**Background**
Plants that assemble with flat panels lift them with a parallel-link balancer arm. One operator has to pick a panel up lying flat, stand it upright and set it down in place. Done by hand, this takes two people and damages edges. We need a hand-guided tilting vacuum gripper that hangs from the arm's wrist.

**Goals**
- Carry panels of up to 30 kg, from 850 x 850 mm upwards. They may be 12 mm out of flat, with local slopes of 8°, and some have one cut-out of up to 150 mm.
- Tilt the panel under power through 90°, flat to upright, in 5 s at most, and hold it at any angle.
- Swivel by hand through at least 270°, with no more than 30 N at the handle. The handle must take 100 N.
- If the air fails, warn the operator and hold the panel for five minutes at twice its weight (EN 13155). Release must be deliberate, and possible only once the panel is set down.
- Last one million tilts.

**Constraints**
- The arm ends in two links 20 mm thick on Ø20 mm pins, 125 mm apart along the arm and 28 mm apart in height.
- The arm brings dry air at 0.55 MPa, up to 250 l/min of free air, and no electricity. It gives an air signal when it carries no load and takes one when a load is held.
- From the upper wrist pin to the face of a panel held flat: 1,150 mm at most.
- Mass without panel: 55 kg at most.
- Indoor factory use, with some dust.
- 20 a year, at a manufacturing cost of no more than €9,000 each, bought parts included.

# The design

**What thirty kilos ask of the cups**

The panel weighs about 300 N. Held upright it hangs on friction alone, so that case sizes the suction. I take 120 mm bellows cups, 11,310 mm² each, and a friction of 0.3, to be tested on real panels. The hard moment comes five minutes after an air failure with one cup shut off over a cut-out. I allow a leak of 0.1 l/min. Into about 2 l of evacuated volume that costs 25 kPa, so a grip that starts at 65 kPa ends at 40.

Four cups would be cheaper. With one shut, three hold 3 x 11,310 x 0.04 x 0.3 = 407 N, only 1.4 times the panel. Six cups with one shut hold 679 N, 2.3 times. So it is six, in two rows of three at 295 mm pitch, each with a cock.

The rows stand 780 mm apart for large panels. That is too wide for an 850 mm one, so each row slides in by 85 mm. The cups then cover 710 x 730 mm over their lips.

For uneven panels each cup hangs from a hollow stem that slides 15 mm in and 5 mm out between two springs. A 22 mm ball at its end swings 10° each way. Under load the stem drops onto a solid stop, so the springs don't have to carry the panel. Upright and with one cup shut, the other five carry about 60 N each. It acts at the ball, 47 mm from the guide: 2.8 N m, or 18 MPa in the 12 mm stem.

The vacuum needs a reservoir, and the frame needs a spine. One 60 x 40 x 2 mm tube, welded shut, does both jobs and holds about 1.15 l. Two square sleeves pass right through it and carry the rows' moment, so its thin wall doesn't. The rows' stubs, 32 mm square, stay at least 150 mm deep in these sleeves. The sleeves are 550 mm apart, so a row pushed at one stub slides freely up to a friction of 150/550 = 0.27. Clamp screws and a gib screw press each stub into one corner of its sleeve and take up the play.

**Turning the panel beside a column**

The cup lips lie 370 mm from the tilt axis. Upright, the panel asks 300 x 0.37 = 111 N m and the frame about 40 more, so roughly 150 N m. Air is the only power at the wrist. A 100 mm cylinder gives 0.55 x 7,854 = 4,320 N, or about 3,890 N after friction.

The simplest layout pushes straight on a crank. With a 90 mm crank and the trunnion 104 mm from the column's axis, the cylinder would lean about 15° and its lower end would run some 13 mm into the column. Moving it outward clears the column only at more than 20° of lean, with a bulky guard toward the operator. Instead I guide the rod end on two 110 mm rockers and drive the crank through a 100 mm link. The cylinder then leans 5° at most and uses 119 of its 125 mm stroke. The lever is 47 mm flat, 85 half way and 62 upright, which gives about 184, 330 and 240 N m. Even the least of these exceeds the greatest demand.

The link works hardest with the frame flat, at 7.4 kN. With the weight of frame and panel, each of the two 6205 pivot bearings then sees about 3.9 kN, against a static rating of 7.8. On the fixed 25 mm shaft this acts 23 mm from the middle of its support: 90 N m, or 59 MPa in C45. The linkage pins are 16 mm, in 42CrMo4, because the rod end loads its pin in the middle of a wide span.

The column is 75 mm square tube with a 3 mm wall. The cylinder's line of push passes up to 120 mm from its axis: 518 N m over 19,100 mm³, or 27 MPa. The welded wings that hold the trunnion brackets worry me more. The cylinder stalls against a stop at both ends of every cycle, so they see 4.3 kN one way and 4.0 kN the other. I make them 12 mm thick with a root 170 mm long, welded all round.

A pilot-operated check valve at the cylinder traps the air when the lever is released or the supply fails. Exhaust throttles set a 4 s tilt.

A guard encloses the linkage. Upright, the crank's eye dips to 92 mm below the tilt axis, so a guard that ended at 70 mm would let it out by 22. This one reaches down to 96 mm and has a floor welded under it, which the crank clears by 4 mm.

**Steering, and not dropping it**

The grip is 461 mm from the swivel axis, so 30 N allows 13.8 N m. Plain bushes are cheaper. But the upright panel alone puts 117 N m on them, or 1.3 kN each at 91 mm spacing. At a friction of 0.1 that takes 11 N of the 30 before frame, thrust face and seal are counted, and their play would be felt at the grip. I use two 32008 X tapered roller bearings back to back, preloaded by a locknut. A peg and a urethane bumper limit the turn to 312°, which protects the hoses that loop round the swivel.

The outrigger is two bent stainless tubes, 19 x 2.5 mm. With 100 N down on the grip each twists at its foot with about 26 N m, or 27 MPa, and its long run bends with as much, at about twice the stress. Pushed sideways, the grip's 580 mm reach from the feet bends each with 29 N m instead, or 61 MPa.

Release takes two shrouded buttons in series, one on the front of the control head and one on its back, so it needs both hands. Their signal passes only while the balancer reports no load. A small air receiver blows the alarm whistle when the supply is gone.

The 10 mm supply and a two-core signal tube cross the swivel. A sleeved bundle loops behind the arm to the frame, and a seven-core tube runs to the head. Row feeds and cup hoses have slack for their travel.

**Twenty a year**

The cost aim rules out castings for column and frame. Patterns at perhaps €10,000 would add €500 to each of the first twenty. So the structure is sawn tube and laser-cut plate, welded, with the swivel's bearing seats, the frames' pin holes and the main threads finished after welding. That asks for flat outlines and stock sections. Covers are folded sheet. Round pieces such as the spindle, pins, stems and ball collars are turned, and the bearing housings are milled from flat bar. Cylinder, valves, cups, ejector, bearings and fittings are bought.

The column goes up into the mount's bearings first, and the locknut is set from above. Then come the wrist links, the arm on its shaft, the linkage and cylinder, the vacuum units, the valve box, the outrigger and head, the side frames, and the guard last. A cup comes off with one hollow screw from the front. The head's cover stands 80 mm off with its tubes still plugged in.

**Against the brief**

- 30 kg, with one cup shut: met by calculation, 1,103 N at 65 kPa against 300; the friction is to be tested. With 175 mm between lips, a 150 mm cut-out costs one cup at most.
- 850 mm panels: met, 710 x 730 mm over the lips.
- Out of flat and slope: met, 15 mm for 12 and 10° for 8°.
- 90° in 5 s: the throttles are set for 4 s; to be tested with a full load. Holding at any angle: not shown. Trapped air is springy and can leak, so the panel gives a little when pushed and may creep; the creep has to be measured, and a rod lock added if it shows.
- Swivel: met, 312°. The 30 N is to be tested.
- 100 N at the handle: met in the tubes, at 61 MPa against a yield of about 210; the head's sheet panels are to be tested.
- Five-minute hold: 2.3 times the weight by calculation; each gripper is leak-tested. But bellows drawn flat leave less than 2 l, and under about 1.7 l the hold drops below twice. The volume has to be worked out, with the uneven load of a shut corner cup, and the leak limit lowered to suit. Warning: about 15 s of whistle, to be tested.
- Deliberate release, only when set down: met, by two buttons in series with the balancer's no-load signal.
- One million tilts: to be tested, above all in the column wall beside the wings, where the stress range has to be worked out first.
- Wrist pins: met, Ø20 mm, 125 mm apart and 28 mm in height.
- Air: met, about 91 l/min to tilt plus 100 for the ejector, of 250.
- Hanging height: met, 658 + 370 = 1,028 mm of 1,150, and 5 mm more with the stems down on their stops.
- Mass: about 50 kg, added up by assemblies; to be weighed.
- Dust: felts and a filter guard the vacuum, a lip seal and a cap the swivel; wear in the linkage bushes is to be tested.
- Cost: not costed; quotes are needed before release. Welded plate, stock tube and bought pneumatics serve it.

One weakness I can't accept: the fork itself opens and shuts two gaps, one between it and the guard's floor and one at the exposed stop bolts for the upright position. Even a slow tilt that runs only while the lever is held can crush the operator's other hand there, or a helper's. With the frame flat, the spine also stops 86 mm under the floor, and upright 93 mm from the valve box, where a hand needs 100. So the need for a safe tilt is missed. Before release, replaceable bellows must close both gaps, and hands must be kept out from between floor and spine, and between valve box and spine. An arm 14 mm longer would give both their 100 mm. How the bellows fold and where they are fixed has to be worked out, as the flat fork leaves only 9 mm at the floor's edge. The model has no bellows yet.

design.py (build123d, millimetres) builds the pieces and their assembly, and ends with product, the parts list, where each made piece names the folder of its shop programs. Its other words: bodies: what moves as one, the first standing still; joins: how the copies of a body hold; joints: a tree, each at 0 in the pose drawn; stops: copies that meet at the end of a range; loops: pins that close a linkage; springs: their two ends; cables: drawn only; order: each copy with the way it comes from, and how far; show: about six seconds of the product at work; stands: false if it is held, hung or bolted down; mounted: what a wall, door or bench holds; part_of: the larger machine; carries: the load of its use; yearly: how many are made in a year; spec: the ratings, loads, sizes and flows of such a product; drives: what moves each axis; tools: tool points with their payload. Part 1 of 4:

FILE: design.py
"""Hand-guided tilting vacuum gripper for a balancer arm: swivel, air-powered tilt, two rows of three sprung cups."""
import math
from functools import cache

from build123d import *


# ---------------------------------------------------------------- general sizes
AXIS_HEIGHT = 460.2                  # tilt axis above the floor; all other heights count from it
PIVOT_X = -20                        # tilt axis from the column axis
TILT, TILT_RANGE = 70, 90            # 0 is cups down
MOUNT_YAW = 10
LEAD_IN = 0.5
RUN = 0.04                           # play of a running fit, off the shaft
PRESS, SEAT_GRIP = 0.04, 0.02        # interference of a bush, and of a bearing
SLIP = 0.03                          # a hole is reamed this much over to slide on its pin, or under to hold a dowel
CLEAR = {4: 4.5, 5: 5.5, 6: 6.6, 8: 9, 10: 11}
COARSE = {4: 0.7, 5: 0.8, 6: 1, 8: 1.25, 10: 1.5, 12: 1.75}
G18, G18_PITCH, G18_CORE, G18_DEPTH = 9.728, 0.907, 8.8, 8     # ISO 228 G1/8
SHEET, SHEET_R = 1.5, 1.5
CLINCH_HOLE = 5.4
COUNTERSINK = {8: 17.9, 10: 22.4}    # ISO 10642

# ---------------------------------------------------------------- mount
BASE_L, BASE_W, BASE_T, BASE_Z = 202, 104, 10, 582
BASE_TOP = BASE_Z + BASE_T
SIDE_T, SIDE_IN = 5, 42
SIDE_OUT = SIDE_IN + SIDE_T
SIDE_CREST = [(101, 682, 8), (50, 692, 20), (24, 701, 40), (-13, 684, 30), (-57, 678, 30), (-101, 656, 8)]
MAIN_PIN, GUIDE_PIN = (61, 658), (-64, 630)
MAIN_LINK_W, GUIDE_LINK_W, ARM_LINK_T, ARM_LINK_LEAN, ARM_LINK_TOP = 48, 36, 20, 19, 745
LINK_BOLT_AT, LINK_BOLT_DEPTH = 82, 16
WRIST_PIN_D, WRIST_THREAD, WRIST_PITCH, WRIST_STUD = 20, 16, 1.5, 14
WRIST_BUSH_OD, WRIST_THRUST, WRIST_PLAY = 23, (36, 1.5), 0.15  # a PTFE-lined bush and two thrust washers at each link
WRIST_SPACER = (27, 3, SIDE_IN - ARM_LINK_T / 2 - WRIST_THRUST[1] - 2 * WRIST_PLAY)      # diameter, wall, length
LABEL, LABEL_AT = (70, 26, 1), (8, 610)
INLET_AT, INLET_RISE = (14, 671), 15                           # supply coupler on the far side
INLET_SCREWS = [(-9, 0), (9, 0)]

# ---------------------------------------------------------------- swivel: two bearings 32008 X back to back, seal 48 x 72 x 8
HUB_D, HUB_Z, HUB_SPIGOT = 82, 488, 76
TAPER_D, TAPER_OD, TAPER_W, TAPER_CUP = 40, 68, 19, 14.5
TAPER_MOUTH, TAPER_THROAT = 64.2, 56.9                         # the cup's raceway, ISO 355 3CD
CUP_SEAT, CONE_SEAT = TAPER_OD - SEAT_GRIP, TAPER_D - SEAT_GRIP    # the load turns with the spindle, so the cups are tight and both cones slide
SEAL_D, SEAL_OD, SEAL_W = 48, 72, 8
LOWER_TAPER_Z, NUT_SEAT = 501, BASE_TOP                        # the cones' back faces; nut and tab washer stand free above the base
CUP_SHOULDERS = (LOWER_TAPER_Z + TAPER_W, NUT_SEAT - TAPER_W)
SHOULDER_BORE, CAGE_BORE, CAGE_BORE_TOP = 61, 69, 505          # 32008 X: Da 60 to 62, Db 65 at least
GREASE_ROOM = (72, 531, 566)                                   # diameter, from, to
GREASE_IN, GREASE_OUT = (-7, 526), (-20, 500)                  # degrees from the front, z; the plugs are flush, for the stop peg to pass
SWIVEL_FLANGE_D, SWIVEL_FLANGE_T, SWIVEL_Z = 130, 12, 474
SWIVEL_SPIGOT, SWIVEL_SPIGOT_L, SWIVEL_PCD = 60, 5, 104
SWIVEL_SCREWS = [(SWIVEL_PCD / 2 * math.cos(math.radians(a)), SWIVEL_PCD / 2 * math.sin(math.radians(a))) for a in range(30, 360, 60)]
SPINDLE_TOP, SPINDLE_BORE, SPINDLE_PITCH, SPINDLE_RELIEF = 604, 25, 1.5, (37.7, 3)
TAB_W, TAB_DEPTH, TAB_T, TAB_OD, LOCKNUT_D, LOCKNUT_T = 6, 3, 1.25, 62, 58, 9      # MB8 and KM8
CAP_T, CAP_POCKET, CAP_EAR_R, CAP_SCREWS = 15, (66, 13), 8, [(-45, -27), (45, 27)]       # between the side plates
PEG_R, PEG_D, PEG_L, PEG_TOMMY = 53, 22, 88, (8, 60)
PEG_THREAD, PEG_STUD = 12, 2 * SWIVEL_FLANGE_T - 0.5           # through the spindle's flange into the column's
BUMPER_AT, BUMPER_L, BUMPER_CORE = (-PEG_R, 0), 16, (14, 2.5, 21)      # core: diameter, wall, length
SWIVEL_HALF = 180 - 2 * math.degrees(math.asin(PEG_D / 2 / PEG_R))

# ---------------------------------------------------------------- column
COLUMN_W, COLUMN_WALL, COLUMN_R = 75, 3, 6
HALF = COLUMN_W / 2
FOOT_Z, FOOT_T, FOOT_EAR_X, FOOT_EAR_Y, FOOT_WINDOW = 62, 12, -63, 55, 42
COLUMN_Z, COLUMN_TOP = FOOT_Z + FOOT_T, SWIVEL_Z - SWIVEL_FLANGE_T
DOUBLER_T, DOUBLER_Z, DOUBLER_FLARE_Z, DOUBLER_TOP_W = 1.5, 280, 410, 102
CHEEK_T, CHEEK_R, CHEEK_RIGHT = 10, 26, 30
PIVOT_TUBE = (34, 3.5, COLUMN_W - 2 * CHEEK_T)                 # between the cheeks
WING_T, WING_OUT, WING_H, WING_WELD = 12, 88, 70, 8            # the doubler leaves room for the weld to the tube
WING_ROOT, WING_NOSE, WING_WAIST, WING_R = (-110, 60), 4, 50, 25   # the root runs out along the tube's corner, below and above the trunnion
STOP_LUG, STOP_LUG_NOSE, STOP_LUG_Z = (29, 66, 20), 24, 92     # its root reaches the tube's corners, which carry the stalled cylinder's 2.6 kN
UP_STOP_X = -52
GROMMET_HOLE, GROMMET_BORE = 15, 11
NUT_PLATE, PLUG_WELD_D, PLUG_WELDS = (60, 48, 6), 8, [(0, -14), (0, 14)]     # inside the left wall, behind the outrigger
RIVET_NUT_D, RIVET_NUT_HEAD, RIVET_NUT_L, RIVET_NUT_THREAD = 9, 10, 14, 8      # M6, for the valve box
HOSE_ENTRIES = [(8, 385), (-8, 400)]                           # y, z: supply and signal, in the right wall
HOSE_EXITS = [(8, 305), (-8, 323)]

# ---------------------------------------------------------------- tilt pivot: bearings 6205
SHAFT_D, BALL_OD, BALL_W = 25, 52, 15
FORK_IN, FORK_T, FORK_HALF, FORK_EAR_R = 39, 10, 38, 14
FORK_OUT = FORK_IN + FORK_T
FORK_WINDOW, FORK_WINDOW_AT = 38, (0, -92)                     # under the shield
HOUSING_D, HOUSING_H, HOUSING_EAR_R, HOUSING_EAR_T = 64, 18, 11, 8
HOUSING_SPIGOT, HOUSING_SPIGOT_L, HOUSING_LIP, HOUSING_SEAT = 57, 4, 45, -1
HOUSING_SCREWS, HOUSING_FOOT = [(0, -42), (0, 42)], (48, 58, 5)    # the ear toward the arm is square: width, reach, corner
CIRCLIP_GROOVE, CIRCLIP_T = (55, 2.15), 2                      # DIN 472 52 x 2
BEARING_IN = FORK_OUT + HOUSING_SEAT
BEARING_OUT = BEARING_IN + BALL_W
SHAFT_L, SHAFT_TAP_DEPTH = 2 * BEARING_OUT - 2, 18
SHIM_D, SHIM_T = 35, 0.5             # chosen at assembly, 0 to 1, to match the welded fork to the welded cheeks
SHAFT_SPACER_D, END_PLATE_D, END_PLATE_T = 32, 32, 6

# ---------------------------------------------------------------- tilt linkage
CRANK, CRANK_ANGLE, CRANK_EYE_R = 90, 35, 18
CRANK_AT = (CRANK * math.cos(math.radians(CRANK_ANGLE)), CRANK * math.sin(math.radians(CRANK_ANGLE)))
ROCKER, ROCKER_AT, ROCKER_W = 110, (10, 96), 18
LINK, LINK_W, LINK_OUT = 100, 22, HALF
LEVER_T, EYE_R = 10, 16
LINK_TUBE = (26, 3, 2 * (LINK_OUT - LEVER_T))
PIN_D, BUSH_OD, CLIP_GROOVE, CLIP_T = 16, 18, (12, 1.35), 1.3    # DIN 6799 12
CLIP_Y = FORK_OUT + 0.6
PIN_L = 108
ROD_END_W, ROD_END_R, ROD_END_NECK, ROD_END_L, ROD_PITCH, THIN_NUT = 21, 21, 28, 66, 1.5, 8
ROD_SPACER_D, ROD_SPACER_L = 22, LINK_OUT - LEVER_T - ROD_END_W / 2 - 0.6
DOWN_STOP_X = PIVOT_X + CRANK_AT[0]

# ---------------------------------------------------------------- compact cylinder, 100 bore x 125 stroke, centre trunnion
TRUNNION_AT = (104, 280)
BORE, STROKE, ROD_D, PISTON_T, COVER_W, TIE_SPACING = 100, 125, 25, 16, 110, 89
CYL_BOTTOM, CYL_TOP, ROD_COVER_T, HEAD_COVER_T = -98, 93, 30, 20
ROD_L = 183
RING_X, RING_Y, RING_H = 118, 132, 36
TRUNNION_D, TRUNNION_BUSH_OD, BRACKET_T = 20, 23, 20
BRACKET_IN, BRACKET_H, BRACKET_NOSE, BRACKET_SCREW, BRACKET_TAP = RING_Y / 2 + 0.5, 76, 21, 22, 23
BRACKET_Y = BRACKET_IN + BRACKET_T / 2
CYL_PORTS, CHECK_AT, CHECK_SCREWS = (83, -78), 8, [(-9, 0), (9, 0)]
PRESSURE, VACUUM, PAYLOAD = 0.55, 0.75, 30                     # MPa, bar under the room's, kg

# ---------------------------------------------------------------- arm and spine (z toward the pivot, x along the rows)
ARM_END, ARM_SHOULDER = -125, -62
ARM_FLANGE, FLANGE_SCREWS = (80, 142, 8), [(x, y) for x in (-28, 28) for y in (-61, 61)]  # depth and bolt pattern
DOWEL_D, DOWEL_L, FLANGE_DOWELS = 6, 16, [(0, -61), (0, 61)]
POST_TOP = ARM_END - 2 * ARM_FLANGE[2]
WEB_T, SHIELD_T, SHIELD_TIP, SHIELD_R = 5, 4, -126, 48
SPINE_W, SPINE_H, SPINE_WALL, SPINE_R, SPINE_L, SPINE_Z, SPINE_CAP_T = 40, 60, 2, 4, 624, -214, 3
SPINE_FRONT, SPINE_SIDE = SPINE_Z - SPINE_H / 2, SPINE_W / 2
GUSSET_T, GUSSET = 5, [(37, POST_TOP), (50, -182, 10), (42, -222, 8)]
CROSS_X, CROSS_Z = 275, -221
SLEEVE_W, SLEEVE_WALL, SLEEVE_R, SLEEVE_REACH = 37, 2, 4, 240  # one tube for both rows; it passes through the spine
STUB_W, STUB_WALL, STUB_R, STUB_L = 32, 2, 4, 275              # slides in its sleeve to set the row spacing, 150 deep at least
SLEEVE_PLAY, WINDOW_PLAY = SLEEVE_W - 2 * SLEEVE_WALL - STUB_W, 0.2
SLEEVE_X, SLEEVE_Z = CROSS_X + SLEEVE_PLAY / 2, CROSS_Z + SLEEVE_PLAY / 2      # clamped, a stub lies on the sleeve's inner and front walls
COLLAR_Y, COLLAR_T, COLLAR_RIM, COLLAR_NOSE, COLLAR_PLAY, COLLAR_SCREW = 150, 20, 11, 40, 0.4, 8
COLLAR_SIDE = SLEEVE_W / 2 + COLLAR_RIM
ROW_TRAVEL, ROW_STOP_D, ROW_SLOT_W, ROW_SLOT_R = 85, 6, 9, 3   # a screw in a closed slot of each stub ends the travel both ways
PAD_T = 5
STRIP_X, STRIP_W, SIDE_PAD_X, SIDE_PAD_Z = (-288, 180), 26, (64, 182), (-240, -196)  # pads for the vacuum units
STRIP_WINDOW_W, STRIP_WINDOW_R, STRIP_WEB = 18, 3, 14          # windows lighten the strip and leave a web at each screw
BOSS_D, BOSS_H, BOSS_SPIGOT, BOSS_SPIGOT_L = 18, 8, 14, 2
FILL_PORT, DRAW_PORT_X = (228, -205), 222                      # reservoir ports

# ---------------------------------------------------------------- side frames
CUP_PITCH, ROW_Y = 295, 390
BAR_L, BAR_W, BAR_H, BAR_WALL, BAR_R, BAR_FRONT, BAR_CAP_T = 650, 40, 25, 1.5, 4, -265, 2
BAR_BACK, BAR_Z, BAR_IN = BAR_FRONT + BAR_H, BAR_FRONT + BAR_H / 2, ROW_Y - BAR_W / 2
VENT_D, VENT_X = 4, 150                                        # vent for welding
STUB_FOOT, STUB_FOOT_Z = (44, 60, 5), -231
STUB_END = BAR_IN - STUB_FOOT[2]
ROW_SLOT_L, ROW_SLOT_AT = ROW_TRAVEL + ROW_STOP_D, STUB_END - COLLAR_Y - ROW_TRAVEL / 2
CAGE_W, CAGE_H, CAGE_T, CAGE_B, CAGE_R = 60, 76, 3, 32, 10
RAIL_D, RAIL_WALL, RAIL_R, RAIL_Y, RAIL_Z = 14, 2, 26, 348, -158
PLUG_D, PLUG_FLANGE, PLUG_L, KEY_HOLE = 24, 3, 16, 11          # the screw's head passes the stub's front wall
RAIL_FOOT = CROSS_Z + STUB_W / 2 + PLUG_FLANGE

# ---------------------------------------------------------------- cup mounts
CUP_SLEEVE_D, GUIDE_D, GUIDE_FLANGE, GUIDE_TAIL = 24, 18, (24, 2), (16, 25)  # inside the bar
STEM_PLAY = 0.08                     # pressing in closes the guide's bore by 0.02
STEM_D, STEM_BORE, STEM_NECK, STEM_BALL, STEM_FLATS = 12, 6, 14, 22, 10.2
STEM_THREAD, STEM_PITCH, STEM_STUD, STEM_RELIEF = 10, 1, 12, (8.4, 1.6)
STEM_SEAL, STEM_SQUEEZE, ELBOW_ON = (8.8, 1.5), 0.3, 6         # the elbow goes 6 onto the stud and seats on a flat seal, 1 short of the nut
SPRING_D, SPRING_WIRE, SPRING_COILS, SPRING_FREE, SPRING_L = 21, 1.6, 5, 48, 30
PUSH_IN, PULL_OUT = 15, SPRING_L - GUIDE_TAIL[1]
SEAT_FLANGE = (22, 3)
SEAT_Z = BAR_FRONT - GUIDE_FLANGE[1] - SPRING_L - SEAT_FLANGE[1]
TAB_Z, STEM_TAB = BAR_BACK + SPRING_L, (CAGE_W - 2 * CAGE_T - 2, 22, 2)
STUD_Z, STEM_END, ELBOW_SOCKET = TAB_Z + STEM_TAB[2], TAB_Z + STEM_TAB[2] + STEM_STUD, ELBOW_ON + STEM_SEAL[1] - STEM_SQUEEZE
BALL_Z, BALL_SWING = -314, 10                                  # ball joint
SOCKET_THREAD, SOCKET_PITCH, SOCKET_FACE, SOCKET_END, SOCKET_TOP, SOCKET_MOUTH = 30, 1, 3, -5, 9, 17.1     # the mouth stops the swing
SOCKET_D, SOCKET_TOP_D, SOCKET_RELIEF, SOCKET_PINS, SOCKET_PIN_HOLE = 38, 33, (28.4, 2), [(-13.5, 0), (13.5, 0)], (2.5, 3)
PLATE_D, PLATE_RIM, PLATE_FACE, PLATE_FLOOR, PLATE_RELIEF = 82, -11, -18, -7.8, (30.4, 2)
ORING_D, ORING_CORD, ORING_Z = 12, 2, -9.3                     # seal under the ball
CUP_THREAD, CUP_THREAD_PITCH, CUP_BASE = 12, 1, 4
CUP_D, CUP_FOLD_D, CUP_WAIST_D, CUP_LIP = 120, 125, 96, -56
FELT = (22, 3)                                                 # in each cup
CUP_SCREW_HEAD = FELT[1] + 3
WORK_Z = BALL_Z + PLATE_FACE - CUP_BASE - CUP_SCREW_HEAD + PUSH_IN     # a sheet comes no nearer than this, with the bellows flat and the stems pushed in

# ---------------------------------------------------------------- vacuum units
UNIT_GRIP, UNIT_COUNTERBORE, COLLET_L = 12, 7.6, 8     # a unit's screw bears 12 above its foot; length of a push-in port
WORK_GAP = 12                        # units and hoses on the spine's front keep this far from the sheet
UNIT_H = SPINE_FRONT - PAD_T - WORK_Z - WORK_GAP
DISTRIBUTOR, DISTRIBUTOR_X, DISTRIBUTOR_BORE_Z, DISTRIBUTOR_BORE = (104, 30, 44), -234, 30, (7, 82)
DISTRIBUTOR_PORTS, DISTRIBUTOR_PORT_DEPTH, DISTRIBUTOR_SCREWS = (-30, -10, 12, 36), 18, [(-44, 9), (24, -9)]
ROW_MANIFOLD, ROW_MANIFOLD_X, ROW_BORE_Y, ROW_BORE_Z = (76, 32, 20), -125, -5, 8
ROW_PORTS, ROW_SCREWS, ROW_DROP, MANIFOLD_PAD = (-14, 14), [(-26, 8), (26, 8)], 8, (68, 14, PAD_T)
SAVER_X, SAVER_SCREWS = -117, [(-24, -9), (24, 9)]
FILTER_X, FILTER_SCREWS = 46, [(-31, -9), (31, 9)]
RELEASE_X, RELEASE_SCREWS = 152, [(-15, -9), (15, 9)]
EJECTOR_AT, EJECTOR_SCREWS = (135, -205), [(-30, 0), (30, 0)]
COUPLER_AT, COUPLER_SCREWS = (90, -241), [(-16, 9), (16, 9)]
SENSOR_AT, SENSOR_SCREWS = (-90, -128), [(-18, 10), (18, 10)]

# ---------------------------------------------------------------- guard, box, outrigger, head
GUARD_X, GUARD_Z, POST_D, POST_L, POST_TAP = (4, 171), (-96, 184), 10, 32, 12     # it reaches below the crank's eye when upright
GUARD_T, GUARD_R = 2, 2
GUARD_HALF = HALF + POST_L + GUARD_T                           # depth
GUARD_CORNER, GUARD_POSTS = (23, 22), [(12, 152), (12, FOOT_Z + FOOT_T / 2)]
BOX_OUT, BOX_HALF, BOX_Z = -111, 70, (201, 341)
BOX_LIP_X, BOX_LIP, BOX_SCREW_X, BOX_SCREW_Y = (-107, -84), 24, -95, 57
BOX_FIXINGS = [(y, z) for y in (-22, 22) for z in (216, 278)]
REGULATOR_X, REGULATOR_Z, REGULATOR_SCREW_Z = -75, 256, (223, 243, 269)
ISLAND_Y, ISLAND_Z, ISLAND_SCREW_Z, ISLAND_H = 51, 273, (256, 296), 38
ISLAND_BACK_PORTS = {"control": (323, 14), "raise": (222, 8), "lower": (237, 8), "reserve": (276, 4)}
BOX_VENT_D, BOX_VENTS = 6, [(x, y) for x in (-92, -74, -56) for y in (-36, -18, 0, 18)]  # in the floor, for the valves' exhaust
RECEIVER_AT, RECEIVER_D, RECEIVER_L, RECEIVER_SCREWS = (-71, 271), 62, 100, [(0, -57), (0, 57)]      # 0.25 l for the whistle, on the box's far side
BUNDLE_D, BUNDLE_AT, BUNDLE_NOTCH = 18, (-62, 50), 25
HOSE_CLIP_X, HOSE_CLIP_REACH, HOSE_CLIP_W, HOSE_CLIP_T, CLIP_PAD = -106, 18, 15, 2.5, (50, 20, 6)       # holds the bundle on the spine's back
OUTRIGGER_D, OUTRIGGER_WALL, OUTRIGGER_R, OUTRIGGER_L, OUTRIGGER_HALF, OUTRIGGER_FALL, OUTRIGGER_Z = 19, 2.5, 38, 495, 175, 34, 366
END_TAB, END_TAB_Y, END_TAB_HOLES, TUBE_GAP = (34, 48, 6), 19, [(0, -16), (0, 16)], 1
END_TAB_SCREWS = [(s * END_TAB_Y, v) for s in (-1, 1) for _, v in END_TAB_HOLES]
OUTRIGGER_X = -HALF - END_TAB[2] - OUTRIGGER_D / 2
HEAD_TUBE_Z = OUTRIGGER_Z - OUTRIGGER_L * math.sin(math.radians(OUTRIGGER_FALL))
HEAD_X = OUTRIGGER_X + OUTRIGGER_L * math.cos(math.radians(OUTRIGGER_FALL)) + OUTRIGGER_D / 2 + END_TAB[2]
HEAD_W, HEAD_H, HEAD_DEPTH, HEAD_Z = 150, 162, 52, 98
HEAD_BACK_T, HEAD_BACK_R, HEAD_BACK_LIP, HEAD_SCREW_DEPTH, HEAD_SCREW_Y = 3, 4, 24, 16, 45
PANEL_HOLE, PANEL_THREAD = 22.4, 22                            # IEC 60947-5-1 size 22
GRIP_BUTTON_AT, GAUGE_AT, LEVER_AT = (-14, 14), (10, 55), (52, -53)       # y, and z from the head's middle
FRONT_RELEASE_AT, BACK_RELEASE_AT = (52, 14), (-45, 38)        # one for each hand, with the head between them
SHROUD_D, SHROUD_BORE, SHROUD_H = 30, 26, 14                   # a release button lies 5 or more deep in its shroud
GRIP_Y, GRIP_PITCH, GRIP_D, GRIP_REACH = -50, 120, 13, 36
GRIP_BAR = (28, 140, 6)              # behind the cover, it spreads the hand's force
STOP_AT, GLAND_AT, WHISTLE_AT, GLAND_HOLE = (-54, -39), (0, -58), (32, -41), 20.5

X, Y, Z = (1, 0, 0), (0, 1, 0), (0, 0, 1)
NX, NY, NZ = (-1, 0, 0), (0, -1, 0), (0, 0, -1)
ON_FLOOR = (Align.CENTER, Align.CENTER, Align.MIN)


# ================================================================ sketches and features
def outline(points):
    """A face through corners (x, y) or (x, y, radius)."""
    with BuildSketch() as sketch:
        with BuildLine():
            Polyline(*[p[:2] for p in points], close=True)
        make_face()
        for p in points:
            if len(p) > 2:
                fillet(sketch.vertices().sort_by_distance((p[0], p[1], 0))[0], p[2])
    face = sketch.face()
    return face if face.normal_at().Z > 0 else -face


def half_section(points):
    """A face to revolve about Z, through corners (diameter, z) or (diameter, z, chamfer)."""
    flat, corners = [Vector(p[0] / 2, p[1]) for p in points], []
    for k, p in enumerate(points):
        sides = (flat[k - 1], flat[(k + 1) % len(flat)]) if len(p) > 2 else ()
        corners += [flat[k] + (side - flat[k]).normalized() * p[2] for side in sides] or [flat[k]]
    return Plane.XZ * outline([(c.X, c.Y) for c in corners])


def rounded_box(w, h, r, wall=0):
    with BuildSketch() as sketch:
        RectangleRounded(w, h, r)
        if wall:
            RectangleRounded(w - 2 * wall, h - 2 * wall, r - wall, mode=Mode.SUBTRACT)
    return sketch.face()


def channel(width, left, right, t, r):
    """A bent U: its back's outside on the x axis, legs of these lengths along +y, inside radius r."""
    h = width / 2
    return outline([(-h, left), (-h, 0, r + t), (h, 0, r + t), (h, right), (h - t, right), (h - t, t, r), (t - h, t, r), (t - h, left)])


def belt(a, ra, b, rb):
    """The four-sided web between the tangents of two circles."""
    a, b = Vector(*a), Vector(*b)
    along = (b - a).normalized()
    lean = math.degrees(math.acos((ra - rb) / (b - a).length))
    up, down = along.rotate(Axis.Z, lean), along.rotate(Axis.Z, -lean)
    return outline([(p.X, p.Y) for p in (a + down * ra, b + down * rb, b + up * rb, a + up * ra)])


def block(x0, x1, y0, y1, z0, z1, mode=Mode.ADD):
    with Locations(((x0 + x1) / 2, (y0 + y1) / 2, (z0 + z1) / 2)):
        Box(abs(x1 - x0), abs(y1 - y0), abs(z1 - z0), mode=mode)


def boss(at, along, d, length, mode=Mode.ADD):
    with Locations(Plane(at, z_dir=along)):
        Cylinder(d / 2, length, align=ON_FLOOR, mode=mode)


def hexagon(at, along, across, length, mode=Mode.ADD):
    with BuildSketch() as sketch:
        RegularPolygon(across / 2, 6, major_radius=False)
    extrude(Plane(at, z_dir=along) * sketch.face(), length, mode=mode)


def hole(at, along, d, depth, lead=0.0):
    boss(at, along, d, depth, Mode.SUBTRACT)
    if lead:
        with Locations(Plane(at, z_dir=along)):
            Cone(d / 2 + lead, d / 2, lead, align=ON_FLOOR, mode=Mode.SUBTRACT)


def holes(spots, d, t, lead=0.0):
    """Through a plate that lies from z = 0 to t."""
    for x, y in spots:
        hole((x, y, t), NZ, d, t, lead)


def blind_thread(at, along, d, depth):
    hole(at, along, d, depth)
    hole(at, along, d - COARSE[d], depth + 3 * COARSE[d])


def tube(d, wall, length):
    with BuildPart() as part:
        with BuildSketch():
            Circle(d / 2)
            Circle(d / 2 - wall, mode=Mode.SUBTRACT)
        extrude(amount=length)
    return part.part


def ring(d, bore, length, lead=LEAD_IN):
    with BuildPart() as part:
        revolve(half_section([(bore, 0, lead), (d, 0, lead), (d, length, lead), (bore, length, lead)]), Axis.Z)
    return part.part


def plate(size, r, *hole_sets):
    """A plate about the origin; each set is (places, diameter)."""
    with BuildPart() as part:
        extrude(rounded_box(size[0], size[1], r), size[2])
        for spots, d in hole_sets:
            holes(spots, d, size[2])
    return part.part


def bent_u(span, leg, r, section):
    """A U in the XZ plane that stands on z = 0; span and leg are on its centre line."""
    with BuildPart() as part:
        with BuildLine(Plane.XZ):
            FilletPolyline((-span / 2, 0), (-span / 2, leg), (span / 2, leg), (span / 2, 0), radius=r)
        sweep(Pos(-span / 2, 0) * section)
    return part.part


def annulus(d, wall):
    with BuildSketch() as sketch:
        Circle(d / 2)
        if wall:
            Circle(d / 2 - wall, mode=Mode.SUBTRACT)
    return sketch.face()


def moved(spots, by, turn=0):
    c, s = math.cos(math.radians(turn)), math.sin(math.radians(turn))
    return [(by[0] + x * c - y * s, by[1] + x * s + y * c) for x, y in spots]


# ================================================================ mount
@cache
def make_mount_base():
    return plate((BASE_L, BASE_W, BASE_T), 4, ([(0, 0)], HUB_SPIGOT + 0.4), (CAP_SCREWS, 5), ([BUMPER_AT], 8))


INLET_HOLES = moved(INLET_SCREWS, INLET_AT, INLET_RISE)


def mount_side(pin_hole, tapped):
    with BuildPart() as part:
        extrude(outline([(-BASE_L / 2, BASE_TOP), (BASE_L / 2, BASE_TOP), *SIDE_CREST]), SIDE_T)
        holes([MAIN_PIN, GUIDE_PIN], pin_hole, SIDE_T)
        holes(tapped, 4, SIDE_T)
    return part.part


@cache
def make_mount_near_side():
    return mount_side(WRIST_PIN_D, [])


@cache
def make_mount_far_side():
    return mount_side(WRIST_THREAD + SLIP, INLET_HOLES)


LINK_BOLT = moved([(-GUIDE_LINK_W / 2, LINK_BOLT_AT)], (0, 0), -ARM_LINK_LEAN)[0]
LINK_BOLT_WAY = (math.cos(math.radians(ARM_LINK_LEAN)), -math.sin(math.radians(ARM_LINK_LEAN)), 0)


def arm_link(width, pin, bolt=None):
    """The end of one of the balancer's parallel links, about its pin."""
    rise = ARM_LINK_TOP - pin[1]
    roots = moved([(-width / 2, 0), (width / 2, 0)], (0, 0), -ARM_LINK_LEAN)
    tops = [(x + (rise - y) * math.tan(math.radians(ARM_LINK_LEAN)), rise) for x, y in roots]
    with BuildPart() as part:
        with BuildSketch():
            Circle(width / 2)
            add(outline([*roots, *tops[::-1]]))
        extrude(amount=ARM_LINK_T)
        holes([(0, 0)], WRIST_BUSH_OD, ARM_LINK_T, LEAD_IN)
        if bolt:
            blind_thread((*bolt, ARM_LINK_T / 2), LINK_BOLT_WAY, 10, LINK_BOLT_DEPTH)
    return part.part


@cache
def make_main_link_end():
    return arm_link(MAIN_LINK_W, MAIN_PIN)


@cache
def make_guide_link_end():
    return arm_link(GUIDE_LINK_W, GUIDE_PIN, LINK_BOLT)


@cache
def make_wrist_pin():
    """The far nut draws its shoulder against the far side plate, so that only the bush turns."""
    d, end = WRIST_PIN_D - RUN, SIDE_OUT + WRIST_STUD
    with BuildPart() as part:
        revolve(half_section([(0, -end), (WRIST_THREAD, -end, 1), (WRIST_THREAD, -SIDE_OUT), (d, -SIDE_OUT, LEAD_IN),
                              (d, SIDE_IN, LEAD_IN), (WRIST_THREAD, SIDE_IN), (WRIST_THREAD, end, 1), (0, end)]), Axis.Z)
    return part.part


@cache
def make_wrist_spacer():
    return tube(*WRIST_SPACER)


@cache
def make_label_plate():
    return plate(LABEL, 2)


# ================================================================ swivel
GREASE_HOLES = [((*moved([(0, -HUB_D / 2)], (0, 0), turn)[0], z), (*moved([(0, 1)], (0, 0), turn)[0], 0)) for turn, z in (GREASE_IN, GREASE_OUT)]


@cache
def make_swivel_housing():
    """Each cup is pressed in from its own end, with its back face against a shoulder."""
    (low, high), (room, z0, z1), seal = CUP_SHOULDERS, GREASE_ROOM, HUB_Z + SEAL_W
    with BuildPart() as part:
        revolve(half_section([(SEAL_OD, HUB_Z, LEAD_IN), (HUB_D, HUB_Z, 1), (HUB_D, BASE_Z), (HUB_SPIGOT, BASE_Z), (HUB_SPIGOT, BASE_TOP, LEAD_IN),
                              (CUP_SEAT, BASE_TOP, 1), (CUP_SEAT, high), (SHOULDER_BORE, high), (SHOULDER_BORE, z1), (room, z1), (room, z0), (SHOULDER_BORE, z0),
                              (SHOULDER_BORE, low), (CUP_SEAT, low), (CUP_SEAT, CAGE_BORE_TOP + LEAD_IN), (CAGE_BORE, CAGE_BORE_TOP), (CAGE_BORE, seal), (SEAL_OD, seal)]), Axis.Z)
        for at, along in GREASE_HOLES:
            hole(at, along, 6, (HUB_D - SHOULDER_BORE) / 2 + 1)
    return part.part


@cache
def make_spindle():
    top, (neck, width) = SWIVEL_Z + SWIVEL_FLANGE_T, SPINDLE_RELIEF
    foot = SWIVEL_Z - SWIVEL_SPIGOT_L
    with BuildPart() as part:
        revolve(half_section([(SPINDLE_BORE, foot), (SWIVEL_SPIGOT - RUN, foot, 1), (SWIVEL_SPIGOT - RUN, SWIVEL_Z), (SWIVEL_FLANGE_D, SWIVEL_Z, LEAD_IN), (SWIVEL_FLANGE_D, top, 1),
                              (SEAL_D, top), (SEAL_D, LOWER_TAPER_Z, 1), (CONE_SEAT, LOWER_TAPER_Z), (CONE_SEAT, NUT_SEAT - width), (neck, NUT_SEAT - width),
                              (neck, NUT_SEAT), (CONE_SEAT, NUT_SEAT), (CONE_SEAT, SPINDLE_TOP, 1), (SPINDLE_BORE, SPINDLE_TOP)]), Axis.Z)
        for x, y in SWIVEL_SCREWS:
            hole((x, y, top), NZ, CLEAR[10], SWIVEL_FLANGE_T, (COUNTERSINK[10] - CLEAR[10]) / 2)
        hole((PEG_R, 0, top), NZ, PEG_THREAD + 0.5, SWIVEL_FLANGE_T)
        with BuildSketch(Plane.XY.offset(NUT_SEAT - 1)):       # groove for the tab washer
            with Locations((TAPER_D / 2 - TAB_DEPTH + TAB_W, 0)):
                SlotOverall(2 * TAB_W, TAB_W)
        extrude(amount=SPINDLE_TOP - NUT_SEAT + 1, mode=Mode.SUBTRACT)
    return part.part


@cache
def make_swivel_cap():
    """It covers the locknut and keeps the grease in."""
    with BuildPart() as part:
        with BuildSketch():
            Circle(HUB_SPIGOT / 2)
            with Locations(*CAP_SCREWS):
                Circle(CAP_EAR_R)
            for spot in CAP_SCREWS:
                add(belt((0, 0), HUB_SPIGOT / 2, spot, CAP_EAR_R))
        extrude(amount=CAP_T)
        hole((0, 0, 0), Z, *CAP_POCKET)
        holes(CAP_SCREWS, CLEAR[5], CAP_T)
    return part.part


@cache
def make_stop_peg():
    d, z = PEG_TOMMY
    with BuildPart() as part:
        revolve(half_section([(0, -PEG_STUD), (PEG_THREAD, -PEG_STUD, 1), (PEG_THREAD, 0), (PEG_D, 0), (PEG_D, PEG_L, 1), (0, PEG_L)]), Axis.Z)
        hole((-PEG_D / 2, 0, z), X, d, PEG_D)
    return part.part


@cache
def make_bumper_core():
    return tube(*BUMPER_CORE)


# ================================================================ column
COLUMN_HOLES = {   # wall: (across, z, diameter)
    "right": [(y, z, GROMMET_HOLE) for y, z in HOSE_ENTRIES],
    "left": [(y, z, d) for spots, d in ((HOSE_EXITS, GROMMET_HOLE), (BOX_FIXINGS, RIVET_NUT_D), (moved(END_TAB_SCREWS, (0, OUTRIGGER_Z)), CLEAR[6]), (moved(PLUG_WELDS, (0, OUTRIGGER_Z)), PLUG_WELD_D))
             for y, z in spots],
}


@cache
def make_column_tube():
    with BuildPart() as part:
        extrude(Pos(0, 0, COLUMN_Z) * rounded_box(COLUMN_W, COLUMN_W, COLUMN_R, COLUMN_WALL), COLUMN_TOP - COLUMN_Z)
        for wall, spots in COLUMN_HOLES.items():
            side = 1 if wall == "right" else -1
            for y, z, d in spots:
                hole((side * HALF, y, z), (-side, 0, 0), d, COLUMN_WALL, (RIVET_NUT_HEAD - d) / 2 if d == RIVET_NUT_D else 0)
        hole((ROCKER_AT[0], -HALF, ROCKER_AT[1]), Y, PIN_D, COLUMN_W)
    return part.part


@cache
def make_nut_plate():
    return plate(NUT_PLATE, 3, (END_TAB_SCREWS, 6))


@cache
def make_guard_post():
    with BuildPart() as part:
        Cylinder(POST_D / 2, POST_L, align=ON_FLOOR)
        blind_thread((0, 0, POST_L), NZ, 5, POST_TAP)
    return part.part


@cache
def make_column_flange():
    with BuildPart() as part:
        Cylinder(SWIVEL_FLANGE_D / 2, SWIVEL_FLANGE_T, align=ON_FLOOR)
        holes([(0, 0)], SWIVEL_SPIGOT, SWIVEL_FLANGE_T, 1)
        holes(SWIVEL_SCREWS, 10, SWIVEL_FLANGE_T)
        holes([(PEG_R, 0)], PEG_THREAD, SWIVEL_FLANGE_T)
    return part.part


UP_STOPS = [(UP_STOP_X, s * (FORK_IN + FORK_T / 2)) for s in (-1, 1)]


@cache
def make_foot_plate():
    half = [(HALF, HALF, COLUMN_R), (-HALF, HALF, 3), (-HALF, FOOT_EAR_Y, 5), (FOOT_EAR_X, FOOT_EAR_Y, 5)]
    with BuildPart() as part:
        extrude(outline(half + [(x, -y, r) for x, y, r in half[::-1]]), FOOT_T)
        holes(UP_STOPS, 10, FOOT_T)
        holes([(0, 0)], FOOT_WINDOW, FOOT_T)
    return part.part


@cache
def make_doubler():
    flare = [(HALF, DOUBLER_FLARE_Z, 20), (DOUBLER_TOP_W / 2, COLUMN_TOP - 8, 8), (DOUBLER_TOP_W / 2, COLUMN_TOP)]
    x, z = HALF - WING_T - WING_WELD, TRUNNION_AT[1] + WING_ROOT[1] + WING_WELD
    with BuildPart() as part:
        extrude(outline([(-HALF, DOUBLER_Z, 3), (x, DOUBLER_Z, 3), (x, z, 4), (HALF, z, 3), *flare, *[(-p[0], *p[1:]) for p in flare[::-1]]]), DOUBLER_T)
    return part.part


@cache
def make_cheek():
    """About the tilt axis."""
    left, right = (-HALF - PIVOT_X, FOOT_Z), (CHEEK_RIGHT - PIVOT_X, FOOT_Z)
    reach = math.hypot(*right)
    touch = moved([(CHEEK_R, 0)], (0, 0), math.degrees(math.atan2(right[1], right[0]) - math.acos(CHEEK_R / reach)))[0]
    with BuildPart() as part:
        with BuildSketch():
            Circle(CHEEK_R)
            add(outline([left, (left[0], 0), touch, right]))
        extrude(amount=CHEEK_T)
        holes([(0, 0)], SHAFT_D + SLIP, CHEEK_T)
    return part.part


@cache
def make_pivot_tube():
    return tube(*PIVOT_TUBE)


WING_HOLES = [(BRACKET_Y, s * BRACKET_SCREW) for s in (-1, 1)]


@cache
def make_wing():
    """Across the column (x) and from the trunnion's height (y). The cylinder pushes and pulls on it, so its long root is welded all round, and dressed flush on the cylinder's side."""
    lower, upper = ([(HALF, end), (HALF + WING_NOSE, end), (WING_WAIST, s * WING_H / 2, WING_R), (WING_OUT, s * WING_H / 2, 6)] for s, end in zip((-1, 1), WING_ROOT))
    with BuildPart() as part:
        extrude(outline(lower + upper[::-1]), WING_T)
        holes(WING_HOLES, CLEAR[8], WING_T)
        holes([(BRACKET_Y, 0)], DOWEL_D + SLIP, WING_T)
    return part.part


@cache
def make_stop_lug():
    length, width, t = STOP_LUG
    with BuildPart() as part:
        half = [(HALF, width / 2), (HALF + length / 4, width / 2, 4), (HALF + length, STOP_LUG_NOSE / 2, 8)]
        extrude(outline(half + [(p[0], -p[1], *p[2:]) for p in half[::-1]]), t)
        holes([(DOWN_STOP_X, 0)], 10, t)
    return part.part


# ================================================================ tilt pivot and linkage
@cache
def make_tilt_shaft():
    with BuildPart() as part:
        revolve(half_section([(0, -SHAFT_L / 2), (SHAFT_D, -SHAFT_L / 2, 1), (SHAFT_D, SHAFT_L / 2, 1), (0, SHAFT_L / 2)]), Axis.Z)
        for s in (-1, 1):
            blind_thread((0, 0, s * SHAFT_L / 2), (0, 0, -s), 8, SHAFT_TAP_DEPTH)
    return part.part


@cache
def make_shaft_spacer():
    return ring(SHAFT_SPACER_D, SHAFT_D + 0.2, BEARING_IN - HALF - SHIM_T, 0.3)


@cache
def make_end_plate():
    with BuildPart() as part:
        revolve(half_section([(0, 0), (END_PLATE_D, 0), (END_PLATE_D, END_PLATE_T, 1), (0, END_PLATE_T)]), Axis.Z)
        holes([(0, 0)], CLEAR[8], END_PLATE_T, (COUNTERSINK[8] - CLEAR[8]) / 2)
    return part.part


@cache
def make_bearing_housing():
    """z = 0 lies on the fork plate."""
    width, reach, corner = HOUSING_FOOT
    with BuildPart() as part:
        with BuildSketch():
            Circle(HOUSING_D / 2)
            with Locations(HOUSING_SCREWS[1]):
                Circle(HOUSING_EAR_R)
            add(belt((0, 0), HOUSING_D / 2, HOUSING_SCREWS[1], HOUSING_EAR_R))
            half = [(HOUSING_D / 2, 0), (width / 2, -reach, corner)]
            add(outline(half + [(-p[0], *p[1:]) for p in half[::-1]]))
        extrude(amount=HOUSING_EAR_T)
        boss((0, 0, HOUSING_EAR_T), Z, HOUSING_D, HOUSING_H - HOUSING_EAR_T)
        boss((0, 0, 0), NZ, HOUSING_SPIGOT - RUN, HOUSING_SPIGOT_L)
        hole((0, 0, HOUSING_H), NZ, BALL_OD - SEAT_GRIP, HOUSING_H - HOUSING_SEAT, LEAD_IN)
        hole((0, 0, HOUSING_H), NZ, HOUSING_LIP, HOUSING_H + HOUSING_SPIGOT_L)
        hole((0, 0, HOUSING_SEAT + BALL_W), Z, *CIRCLIP_GROOVE)
        holes(HOUSING_SCREWS, CLEAR[8], HOUSING_EAR_T)
    return part.part


@cache
def make_fork_plate():
    """About the tilt axis: the arm runs along -y, and the crank is part of the plate."""
    with BuildPart() as part:
        with BuildSketch():
            Circle(FORK_HALF)
            add(outline([(-FORK_HALF, ARM_END), (FORK_HALF, ARM_END), (FORK_HALF, 0), (-FORK_HALF, 0)]))
            for spot, r in ((HOUSING_SCREWS[1], FORK_EAR_R), (CRANK_AT, CRANK_EYE_R)):
                with Locations(spot):
                    Circle(r)
                add(belt((0, 0), FORK_HALF, spot, r))
        extrude(amount=FORK_T)
        holes([(0, 0)], HOUSING_SPIGOT, FORK_T)
        holes([CRANK_AT], PIN_D, FORK_T)
        holes([FORK_WINDOW_AT], FORK_WINDOW, FORK_T)
        holes(HOUSING_SCREWS, 8, FORK_T)
    return part.part


def lever(length, width):
    with BuildPart() as part:
        with BuildSketch() as sketch:
            with Locations((0, 0), (length, 0)):
                Circle(EYE_R)
            with Locations((length / 2, 0)):
                Rectangle(length, width)
            fillet([v for v in sketch.vertices() if abs(abs(v.Y) - width / 2) < 0.01], 8)
        extrude(amount=LEVER_T)
        holes([(0, 0), (length, 0)], BUSH_OD, LEVER_T, LEAD_IN)
    return part.part


@cache
def make_rocker():
    return lever(ROCKER, ROCKER_W)


@cache
def make_link_plate():
    return lever(LINK, LINK_W)


@cache
def make_link_tube():
    return tube(*LINK_TUBE)


@cache
def make_linkage_pin():
    d, (root, width) = PIN_D - RUN, CLIP_GROOVE
    half = [(d, CLIP_Y), (root, CLIP_Y), (root, CLIP_Y + width), (d, CLIP_Y + width), (d, PIN_L / 2, 0.8), (0, PIN_L / 2)]
    with BuildPart() as part:
        revolve(half_section([(p[0], -p[1], *p[2:]) for p in half[::-1]] + half), Axis.Z)
    return part.part


@cache
def make_rod_spacer():
    return ring(ROD_SPACER_D, PIN_D + 0.5, ROD_SPACER_L, 0.3)


BRACKET_L = TRUNNION_AT[0] - HALF


@cache
def make_trunnion_bracket():
    """About the trunnion."""
    with BuildPart() as part:
        with BuildSketch():
            Circle(BRACKET_NOSE)
            half = [(0, BRACKET_NOSE), (-BRACKET_L / 2, BRACKET_H / 2, 10), (-BRACKET_L, BRACKET_H / 2)]
            add(outline(half + [(p[0], -p[1], *p[2:]) for p in half[::-1]]))
        extrude(amount=BRACKET_T)
        holes([(0, 0)], TRUNNION_BUSH_OD, BRACKET_T, LEAD_IN)
        for s in (-1, 1):
            blind_thread((-BRACKET_L, s * BRACKET_SCREW, BRACKET_T / 2), X, 8, BRACKET_TAP)
        hole((-BRACKET_L, 0, BRACKET_T / 2), X, DOWEL_D - SLIP, DOWEL_L / 2 + 3)
    return part.part


# ================================================================ arm and spine
@cache
def make_arm_web():
    with BuildPart() as part:
        Box(2 * FORK_IN, ARM_SHOULDER - ARM_END, WEB_T, align=ON_FLOOR)
    return part.part


SENSOR_HOLES = moved(SENSOR_SCREWS, SENSOR_AT)


def shield(tapped):
    with BuildPart() as part:
        extrude(outline([(SHIELD_TIP, ARM_END, 4), (FORK_HALF, ARM_END), (FORK_HALF, ARM_SHOULDER, 3), (-22, ARM_SHOULDER, 4), (-28, ARM_SHOULDER - 5, 4), (SHIELD_TIP, ARM_SHOULDER - 2, SHIELD_R)]), SHIELD_T)
        holes(tapped, 4, SHIELD_T)
    return part.part


@cache
def make_near_shield():
    return shield(SENSOR_HOLES)


@cache
def make_far_shield():
    return shield([])


@cache
def make_arm_flange():
    return plate(ARM_FLANGE, 6, (FLANGE_SCREWS, 8), (FLANGE_DOWELS, DOWEL_D - SLIP))


@cache
def make_spine_flange():
    return plate(ARM_FLANGE, 6, (FLANGE_SCREWS, CLEAR[8]), (FLANGE_DOWELS, DOWEL_D + SLIP))


@cache
def make_gusset():
    with BuildPart() as part:
        extrude(outline(GUSSET + [(-p[0], *p[1:]) for p in GUSSET[::-1]]), GUSSET_T)
    return part.part


SPINE_PORTS = [((FILL_PORT[0], -SPINE_SIDE, FILL_PORT[1]), Y), ((DRAW_PORT_X, 0, SPINE_FRONT), Z)]


@cache
def make_spine():
    """Welded shut, it is the vacuum reservoir. The cross sleeves pass through it and carry the rows' moment themselves."""
    with BuildPart() as part:
        extrude(Plane((-SPINE_L / 2, 0, SPINE_Z), x_dir=Y, z_dir=X) * rounded_box(SPINE_W, SPINE_H, SPINE_R, SPINE_WALL), SPINE_L)
        for at, along in SPINE_PORTS:
            hole(at, along, BOSS_SPIGOT, SPINE_WALL)
        with BuildSketch(Plane.XZ):
            with Locations((-SLEEVE_X, SLEEVE_Z), (SLEEVE_X, SLEEVE_Z)):
                RectangleRounded(SLEEVE_W + WINDOW_PLAY, SLEEVE_W + WINDOW_PLAY, SLEEVE_R)
        extrude(amount=SPINE_W, both=True, mode=Mode.SUBTRACT)
    return part.part


@cache
def make_spine_cap():
    return plate((SPINE_W, SPINE_H, SPINE_CAP_T), SPINE_R)


@cache
def make_port_boss():
    with BuildPart() as part:
        revolve(half_section([(G18, -BOSS_SPIGOT_L), (BOSS_SPIGOT - 0.2, -BOSS_SPIGOT_L), (BOSS_SPIGOT - 0.2, 0), (BOSS_D, 0), (BOSS_D, BOSS_H, LEAD_IN), (G18, BOSS_H)]), Axis.Z)
    return part.part


STRIP_HOLES = [spot for x, screws in ((DISTRIBUTOR_X, DISTRIBUTOR_SCREWS), (SAVER_X, SAVER_SCREWS), (FILTER_X, FILTER_SCREWS), (RELEASE_X, RELEASE_SCREWS)) for spot in moved(screws, (x, 0))]
SIDE_PAD_HOLES = moved(EJECTOR_SCREWS, EJECTOR_AT) + moved(COUPLER_SCREWS, COUPLER_AT)


def pad(xs, ys, tapped):
    with BuildPart() as part:
        extrude(Pos(sum(xs) / 2, sum(ys) / 2) * rounded_box(xs[1] - xs[0], ys[1] - ys[0], 3), PAD_T)
        holes(tapped, 4, PAD_T)
    return part.part


@cache
def make_front_strip():
    webs = sorted(x for x, _ in STRIP_HOLES)
    with BuildPart() as part:
        add(pad(STRIP_X, (-STRIP_W / 2, STRIP_W / 2), STRIP_HOLES))
        with BuildSketch():
            for a, b in zip(webs, webs[1:]):
                with Locations(((a + b) / 2, 0)):
                    RectangleRounded(b - a - STRIP_WEB, STRIP_WINDOW_W, STRIP_WINDOW_R)
        extrude(amount=PAD_T, mode=Mode.SUBTRACT)
    return part.part


@cache
def make_side_pad():
    return pad(SIDE_PAD_X, SIDE_PAD_Z, SIDE_PAD_HOLES)


CLIP_TAP = (-10, 0)


@cache
def make_clip_pad():
    return plate(CLIP_PAD, 3, ([CLIP_TAP], 5))


# Side, offset, thread and the collar's reach: two clamp screws, the gib screw and the stop screw.
COLLAR_SCREWS = [(X, -COLLAR_SCREW, 8, COLLAR_NOSE), (X, COLLAR_SCREW, 8, COLLAR_NOSE), (Y, 0, 8, COLLAR_SIDE), (NY, 0, ROW_STOP_D, COLLAR_SIDE)]
SLEEVE_HOLES = [(Vector(side) * SLEEVE_W / 2 + Vector(0, y, s * COLLAR_Y), -Vector(side), CLEAR[d]) for side, y, d, _ in COLLAR_SCREWS for s in (-1, 1)]
COLLAR_TAPS = [(Vector(side) * reach + Vector(0, y, COLLAR_T / 2), -Vector(side), d, reach - SLEEVE_W / 2) for side, y, d, reach in COLLAR_SCREWS]


@cache
def make_cross_sleeve():
    """About its middle; +x is outboard and +y toward the pivot."""
    with BuildPart() as part:
        extrude(rounded_box(SLEEVE_W, SLEEVE_W, SLEEVE_R, SLEEVE_WALL), SLEEVE_REACH, both=True)
        for at, along, d in SLEEVE_HOLES:
            hole(at, along, d, SLEEVE_WALL)
    return part.part


@cache
def make_clamp_collar():
    """About its sleeve, whose walls its screws pass. Tightened to 2 N m, two clamp screws and the gib screw press the stub into one corner, so no play is left."""
    side = COLLAR_SIDE
    with BuildPart() as part:
        extrude(outline([(-side, -side, 8), (SLEEVE_W / 2, -side, 8), (COLLAR_NOSE, -18, 4), (COLLAR_NOSE, 18, 4), (SLEEVE_W / 2, side, 8), (-side, side, 8)]), COLLAR_T)
        extrude(Pos(COLLAR_PLAY / 2, COLLAR_PLAY / 2) * rounded_box(SLEEVE_W + COLLAR_PLAY, SLEEVE_W + COLLAR_PLAY, SLEEVE_R - 1), COLLAR_T, mode=Mode.SUBTRACT)
        for at, along, d, wall in COLLAR_TAPS:
            hole(at, along, d, wall)
    return part.part


# ================================================================ side frames
CUP_XS = (-CUP_PITCH, 0, CUP_PITCH)

PAD_TAPS = [(x, 0) for x, _ in ROW_SCREWS]


@cache
def make_cup_bar():
    """Its inboard face is +y."""
    with BuildPart() as part:
        extrude(Plane((-BAR_L / 2, 0, 0), x_dir=Y, z_dir=X) * rounded_box(BAR_W, BAR_H, BAR_R, BAR_WALL), BAR_L)
        for x in CUP_XS:
            hole((x, 0, BAR_H / 2), NZ, CUP_SLEEVE_D, BAR_H)
        hole((VENT_X, BAR_W / 2, 0), NY, VENT_D, BAR_WALL)
    return part.part


@cache
def make_manifold_pad():
    return plate(MANIFOLD_PAD, 3, (PAD_TAPS, 4))


@cache
def make_bar_cap():
    return plate((BAR_W, BAR_H, BAR_CAP_T), BAR_R)


@cache
def make_stub():
    with BuildPart() as part:
        extrude(rounded_box(STUB_W, STUB_W, STUB_R, STUB_WALL), STUB_L)
        hole((0, -STUB_W / 2, STUB_END - RAIL_Y), Y, CLEAR[6], STUB_W)
        hole((0, -STUB_W / 2, STUB_END - RAIL_Y), Y, KEY_HOLE, STUB_WALL)
        with BuildSketch(Plane((0, -STUB_W / 2, ROW_SLOT_AT), x_dir=Z, z_dir=Y)):
            RectangleRounded(ROW_SLOT_L, ROW_SLOT_W, ROW_SLOT_R)
        extrude(amount=STUB_WALL, mode=Mode.SUBTRACT)
    return part.part


@cache
def make_stub_foot():
    return plate(STUB_FOOT, 4)


@cache
def make_cage():
    return bent_u(CAGE_W - CAGE_T, CAGE_H - CAGE_T / 2, CAGE_R, outline([(-CAGE_T / 2, -CAGE_B / 2), (CAGE_T / 2, -CAGE_B / 2), (CAGE_T / 2, CAGE_B / 2), (-CAGE_T / 2, CAGE_B / 2)]))


@cache
def make_rail():
    return bent_u(2 * CROSS_X, RAIL_Z - RAIL_FOOT, RAIL_R, annulus(RAIL_D, RAIL_WALL))


@cache
def make_rail_plug():
    d = RAIL_D - 2 * RAIL_WALL - 0.3
    with BuildPart() as part:
        revolve(half_section([(6, -PLUG_FLANGE), (PLUG_D, -PLUG_FLANGE), (PLUG_D, 0, LEAD_IN), (d, 0), (d, PLUG_L - PLUG_FLANGE, LEAD_IN), (6, PLUG_L - PLUG_FLANGE)]), Axis.Z)
    return part.part


# ================================================================ cup mounts
@cache
def make_cup_sleeve():
    with BuildPart() as part:
        revolve(half_section([(GUIDE_D, 0, LEAD_IN), (CUP_SLEEVE_D - 0.1, 0), (CUP_SLEEVE_D - 0.1, BAR_H), (GUIDE_D, BAR_H)]), Axis.Z)
    return part.part


@cache
def make_stem_guide():
    """z = 0 lies on the bar's front. Its two ends are the stem's stops."""
    (flange, t), (tail, length), d = GUIDE_FLANGE, GUIDE_TAIL, GUIDE_D + PRESS
    with BuildPart() as part:
        revolve(half_section([(STEM_D, -t, LEAD_IN), (flange, -t), (flange, 0), (d, 0), (d, BAR_H - 3), (tail, BAR_H - 1), (tail, BAR_H + length, LEAD_IN), (STEM_D, BAR_H + length)]), Axis.Z)
    return part.part


@cache
def make_stem():
    """About the ball's centre; the vacuum passes through it."""
    d, (neck, width), (seat, tab, stud, end) = STEM_D - STEM_PLAY, STEM_RELIEF, (z - BALL_Z for z in (SEAT_Z, TAB_Z, STUD_Z, STEM_END))
    with BuildPart() as part:
        Sphere(STEM_BALL / 2)
        revolve(half_section([(0, 0), (STEM_NECK, 0), (STEM_NECK, seat), (d, seat), (d, stud), (neck, stud), (neck, stud + width), (STEM_THREAD, stud + width),
                              (STEM_THREAD, end, 0.7), (0, end)]), Axis.Z)
        hole((0, 0, -STEM_BALL / 2), Z, STEM_BORE, end + STEM_BALL / 2)
        for s in (-1, 1):                                      # two flats on the shank key the tab; the thread stays whole
            block(s * STEM_FLATS / 2, s * STEM_D, -STEM_D, STEM_D, tab, stud, Mode.SUBTRACT)
    return part.part


@cache
def make_spring_seat():
    (d, t), top = SEAT_FLANGE, SEAT_FLANGE[1] + SPRING_L - PUSH_IN
    with BuildPart() as part:
        revolve(half_section([(STEM_D + 0.1, 0, 0.3), (d, 0, LEAD_IN), (d, t), (GUIDE_TAIL[0], t), (GUIDE_TAIL[0], top, LEAD_IN), (STEM_D + 0.1, top)]), Axis.Z)
    return part.part


@cache
def make_stem_spring():
    return tube(SPRING_D, SPRING_WIRE, SPRING_L)


@cache
def make_stem_tab():
    """It slides between the cage's legs and keeps the stem from turning."""
    with BuildPart() as part:
        add(plate(STEM_TAB, 2))
        with BuildSketch():
            Circle(STEM_D / 2 + 0.1)
            Rectangle(STEM_FLATS + 0.2, 2 * STEM_D, mode=Mode.INTERSECT)
        extrude(amount=STEM_TAB[2], mode=Mode.SUBTRACT)
    return part.part


@cache
def make_ball_collar():
    """About the ball's centre."""
    ball, (neck, width) = STEM_BALL + 0.1, SOCKET_RELIEF
    with BuildPart() as part:
        revolve(half_section([(ball, SOCKET_END), (SOCKET_THREAD, SOCKET_END, 0.7), (SOCKET_THREAD, SOCKET_FACE - width), (neck, SOCKET_FACE - width), (neck, SOCKET_FACE),
                              (SOCKET_D, SOCKET_FACE), (SOCKET_D, SOCKET_FACE + 1), (SOCKET_TOP_D, SOCKET_TOP), (SOCKET_MOUTH, SOCKET_TOP, 1), (SOCKET_MOUTH, 0), (ball, 0)]), Axis.Z)
        Sphere(ball / 2, mode=Mode.SUBTRACT)
        for x, y in SOCKET_PINS:
            hole((x, y, SOCKET_TOP), NZ, *SOCKET_PIN_HOLE)
    return part.part


@cache
def make_backing_plate():
    """About the ball's centre."""
    (relief, width), seat, floor = PLATE_RELIEF, ORING_D + 2 * ORING_CORD, ORING_Z - ORING_CORD / 2
    with BuildPart() as part:
        revolve(half_section([(CUP_THREAD, PLATE_FACE), (PLATE_D, PLATE_FACE, LEAD_IN), (PLATE_D, PLATE_RIM), (SOCKET_D + 2, SOCKET_FACE), (SOCKET_THREAD, SOCKET_FACE), (SOCKET_THREAD, PLATE_FLOOR + width),
                              (relief, PLATE_FLOOR + width), (relief, PLATE_FLOOR), (seat, PLATE_FLOOR), (seat, floor), (CUP_THREAD, floor)]), Axis.Z)
    return part.part


@cache
def make_felt_filter():
    with BuildPart() as part:
        Cylinder(FELT[0] / 2, FELT[1], align=ON_FLOOR)
    return part.part


# ================================================================ manifolds (their foot is z = 0)
def gas_port(at, along, depth):
    hole(at, along, G18, G18_DEPTH)
    hole(at, along, G18_CORE, depth)


def sunk_screws(spots, height):
    holes(spots, CLEAR[4], height)
    for x, y in spots:
        hole((x, y, UNIT_GRIP), Z, UNIT_COUNTERBORE, height - UNIT_GRIP)
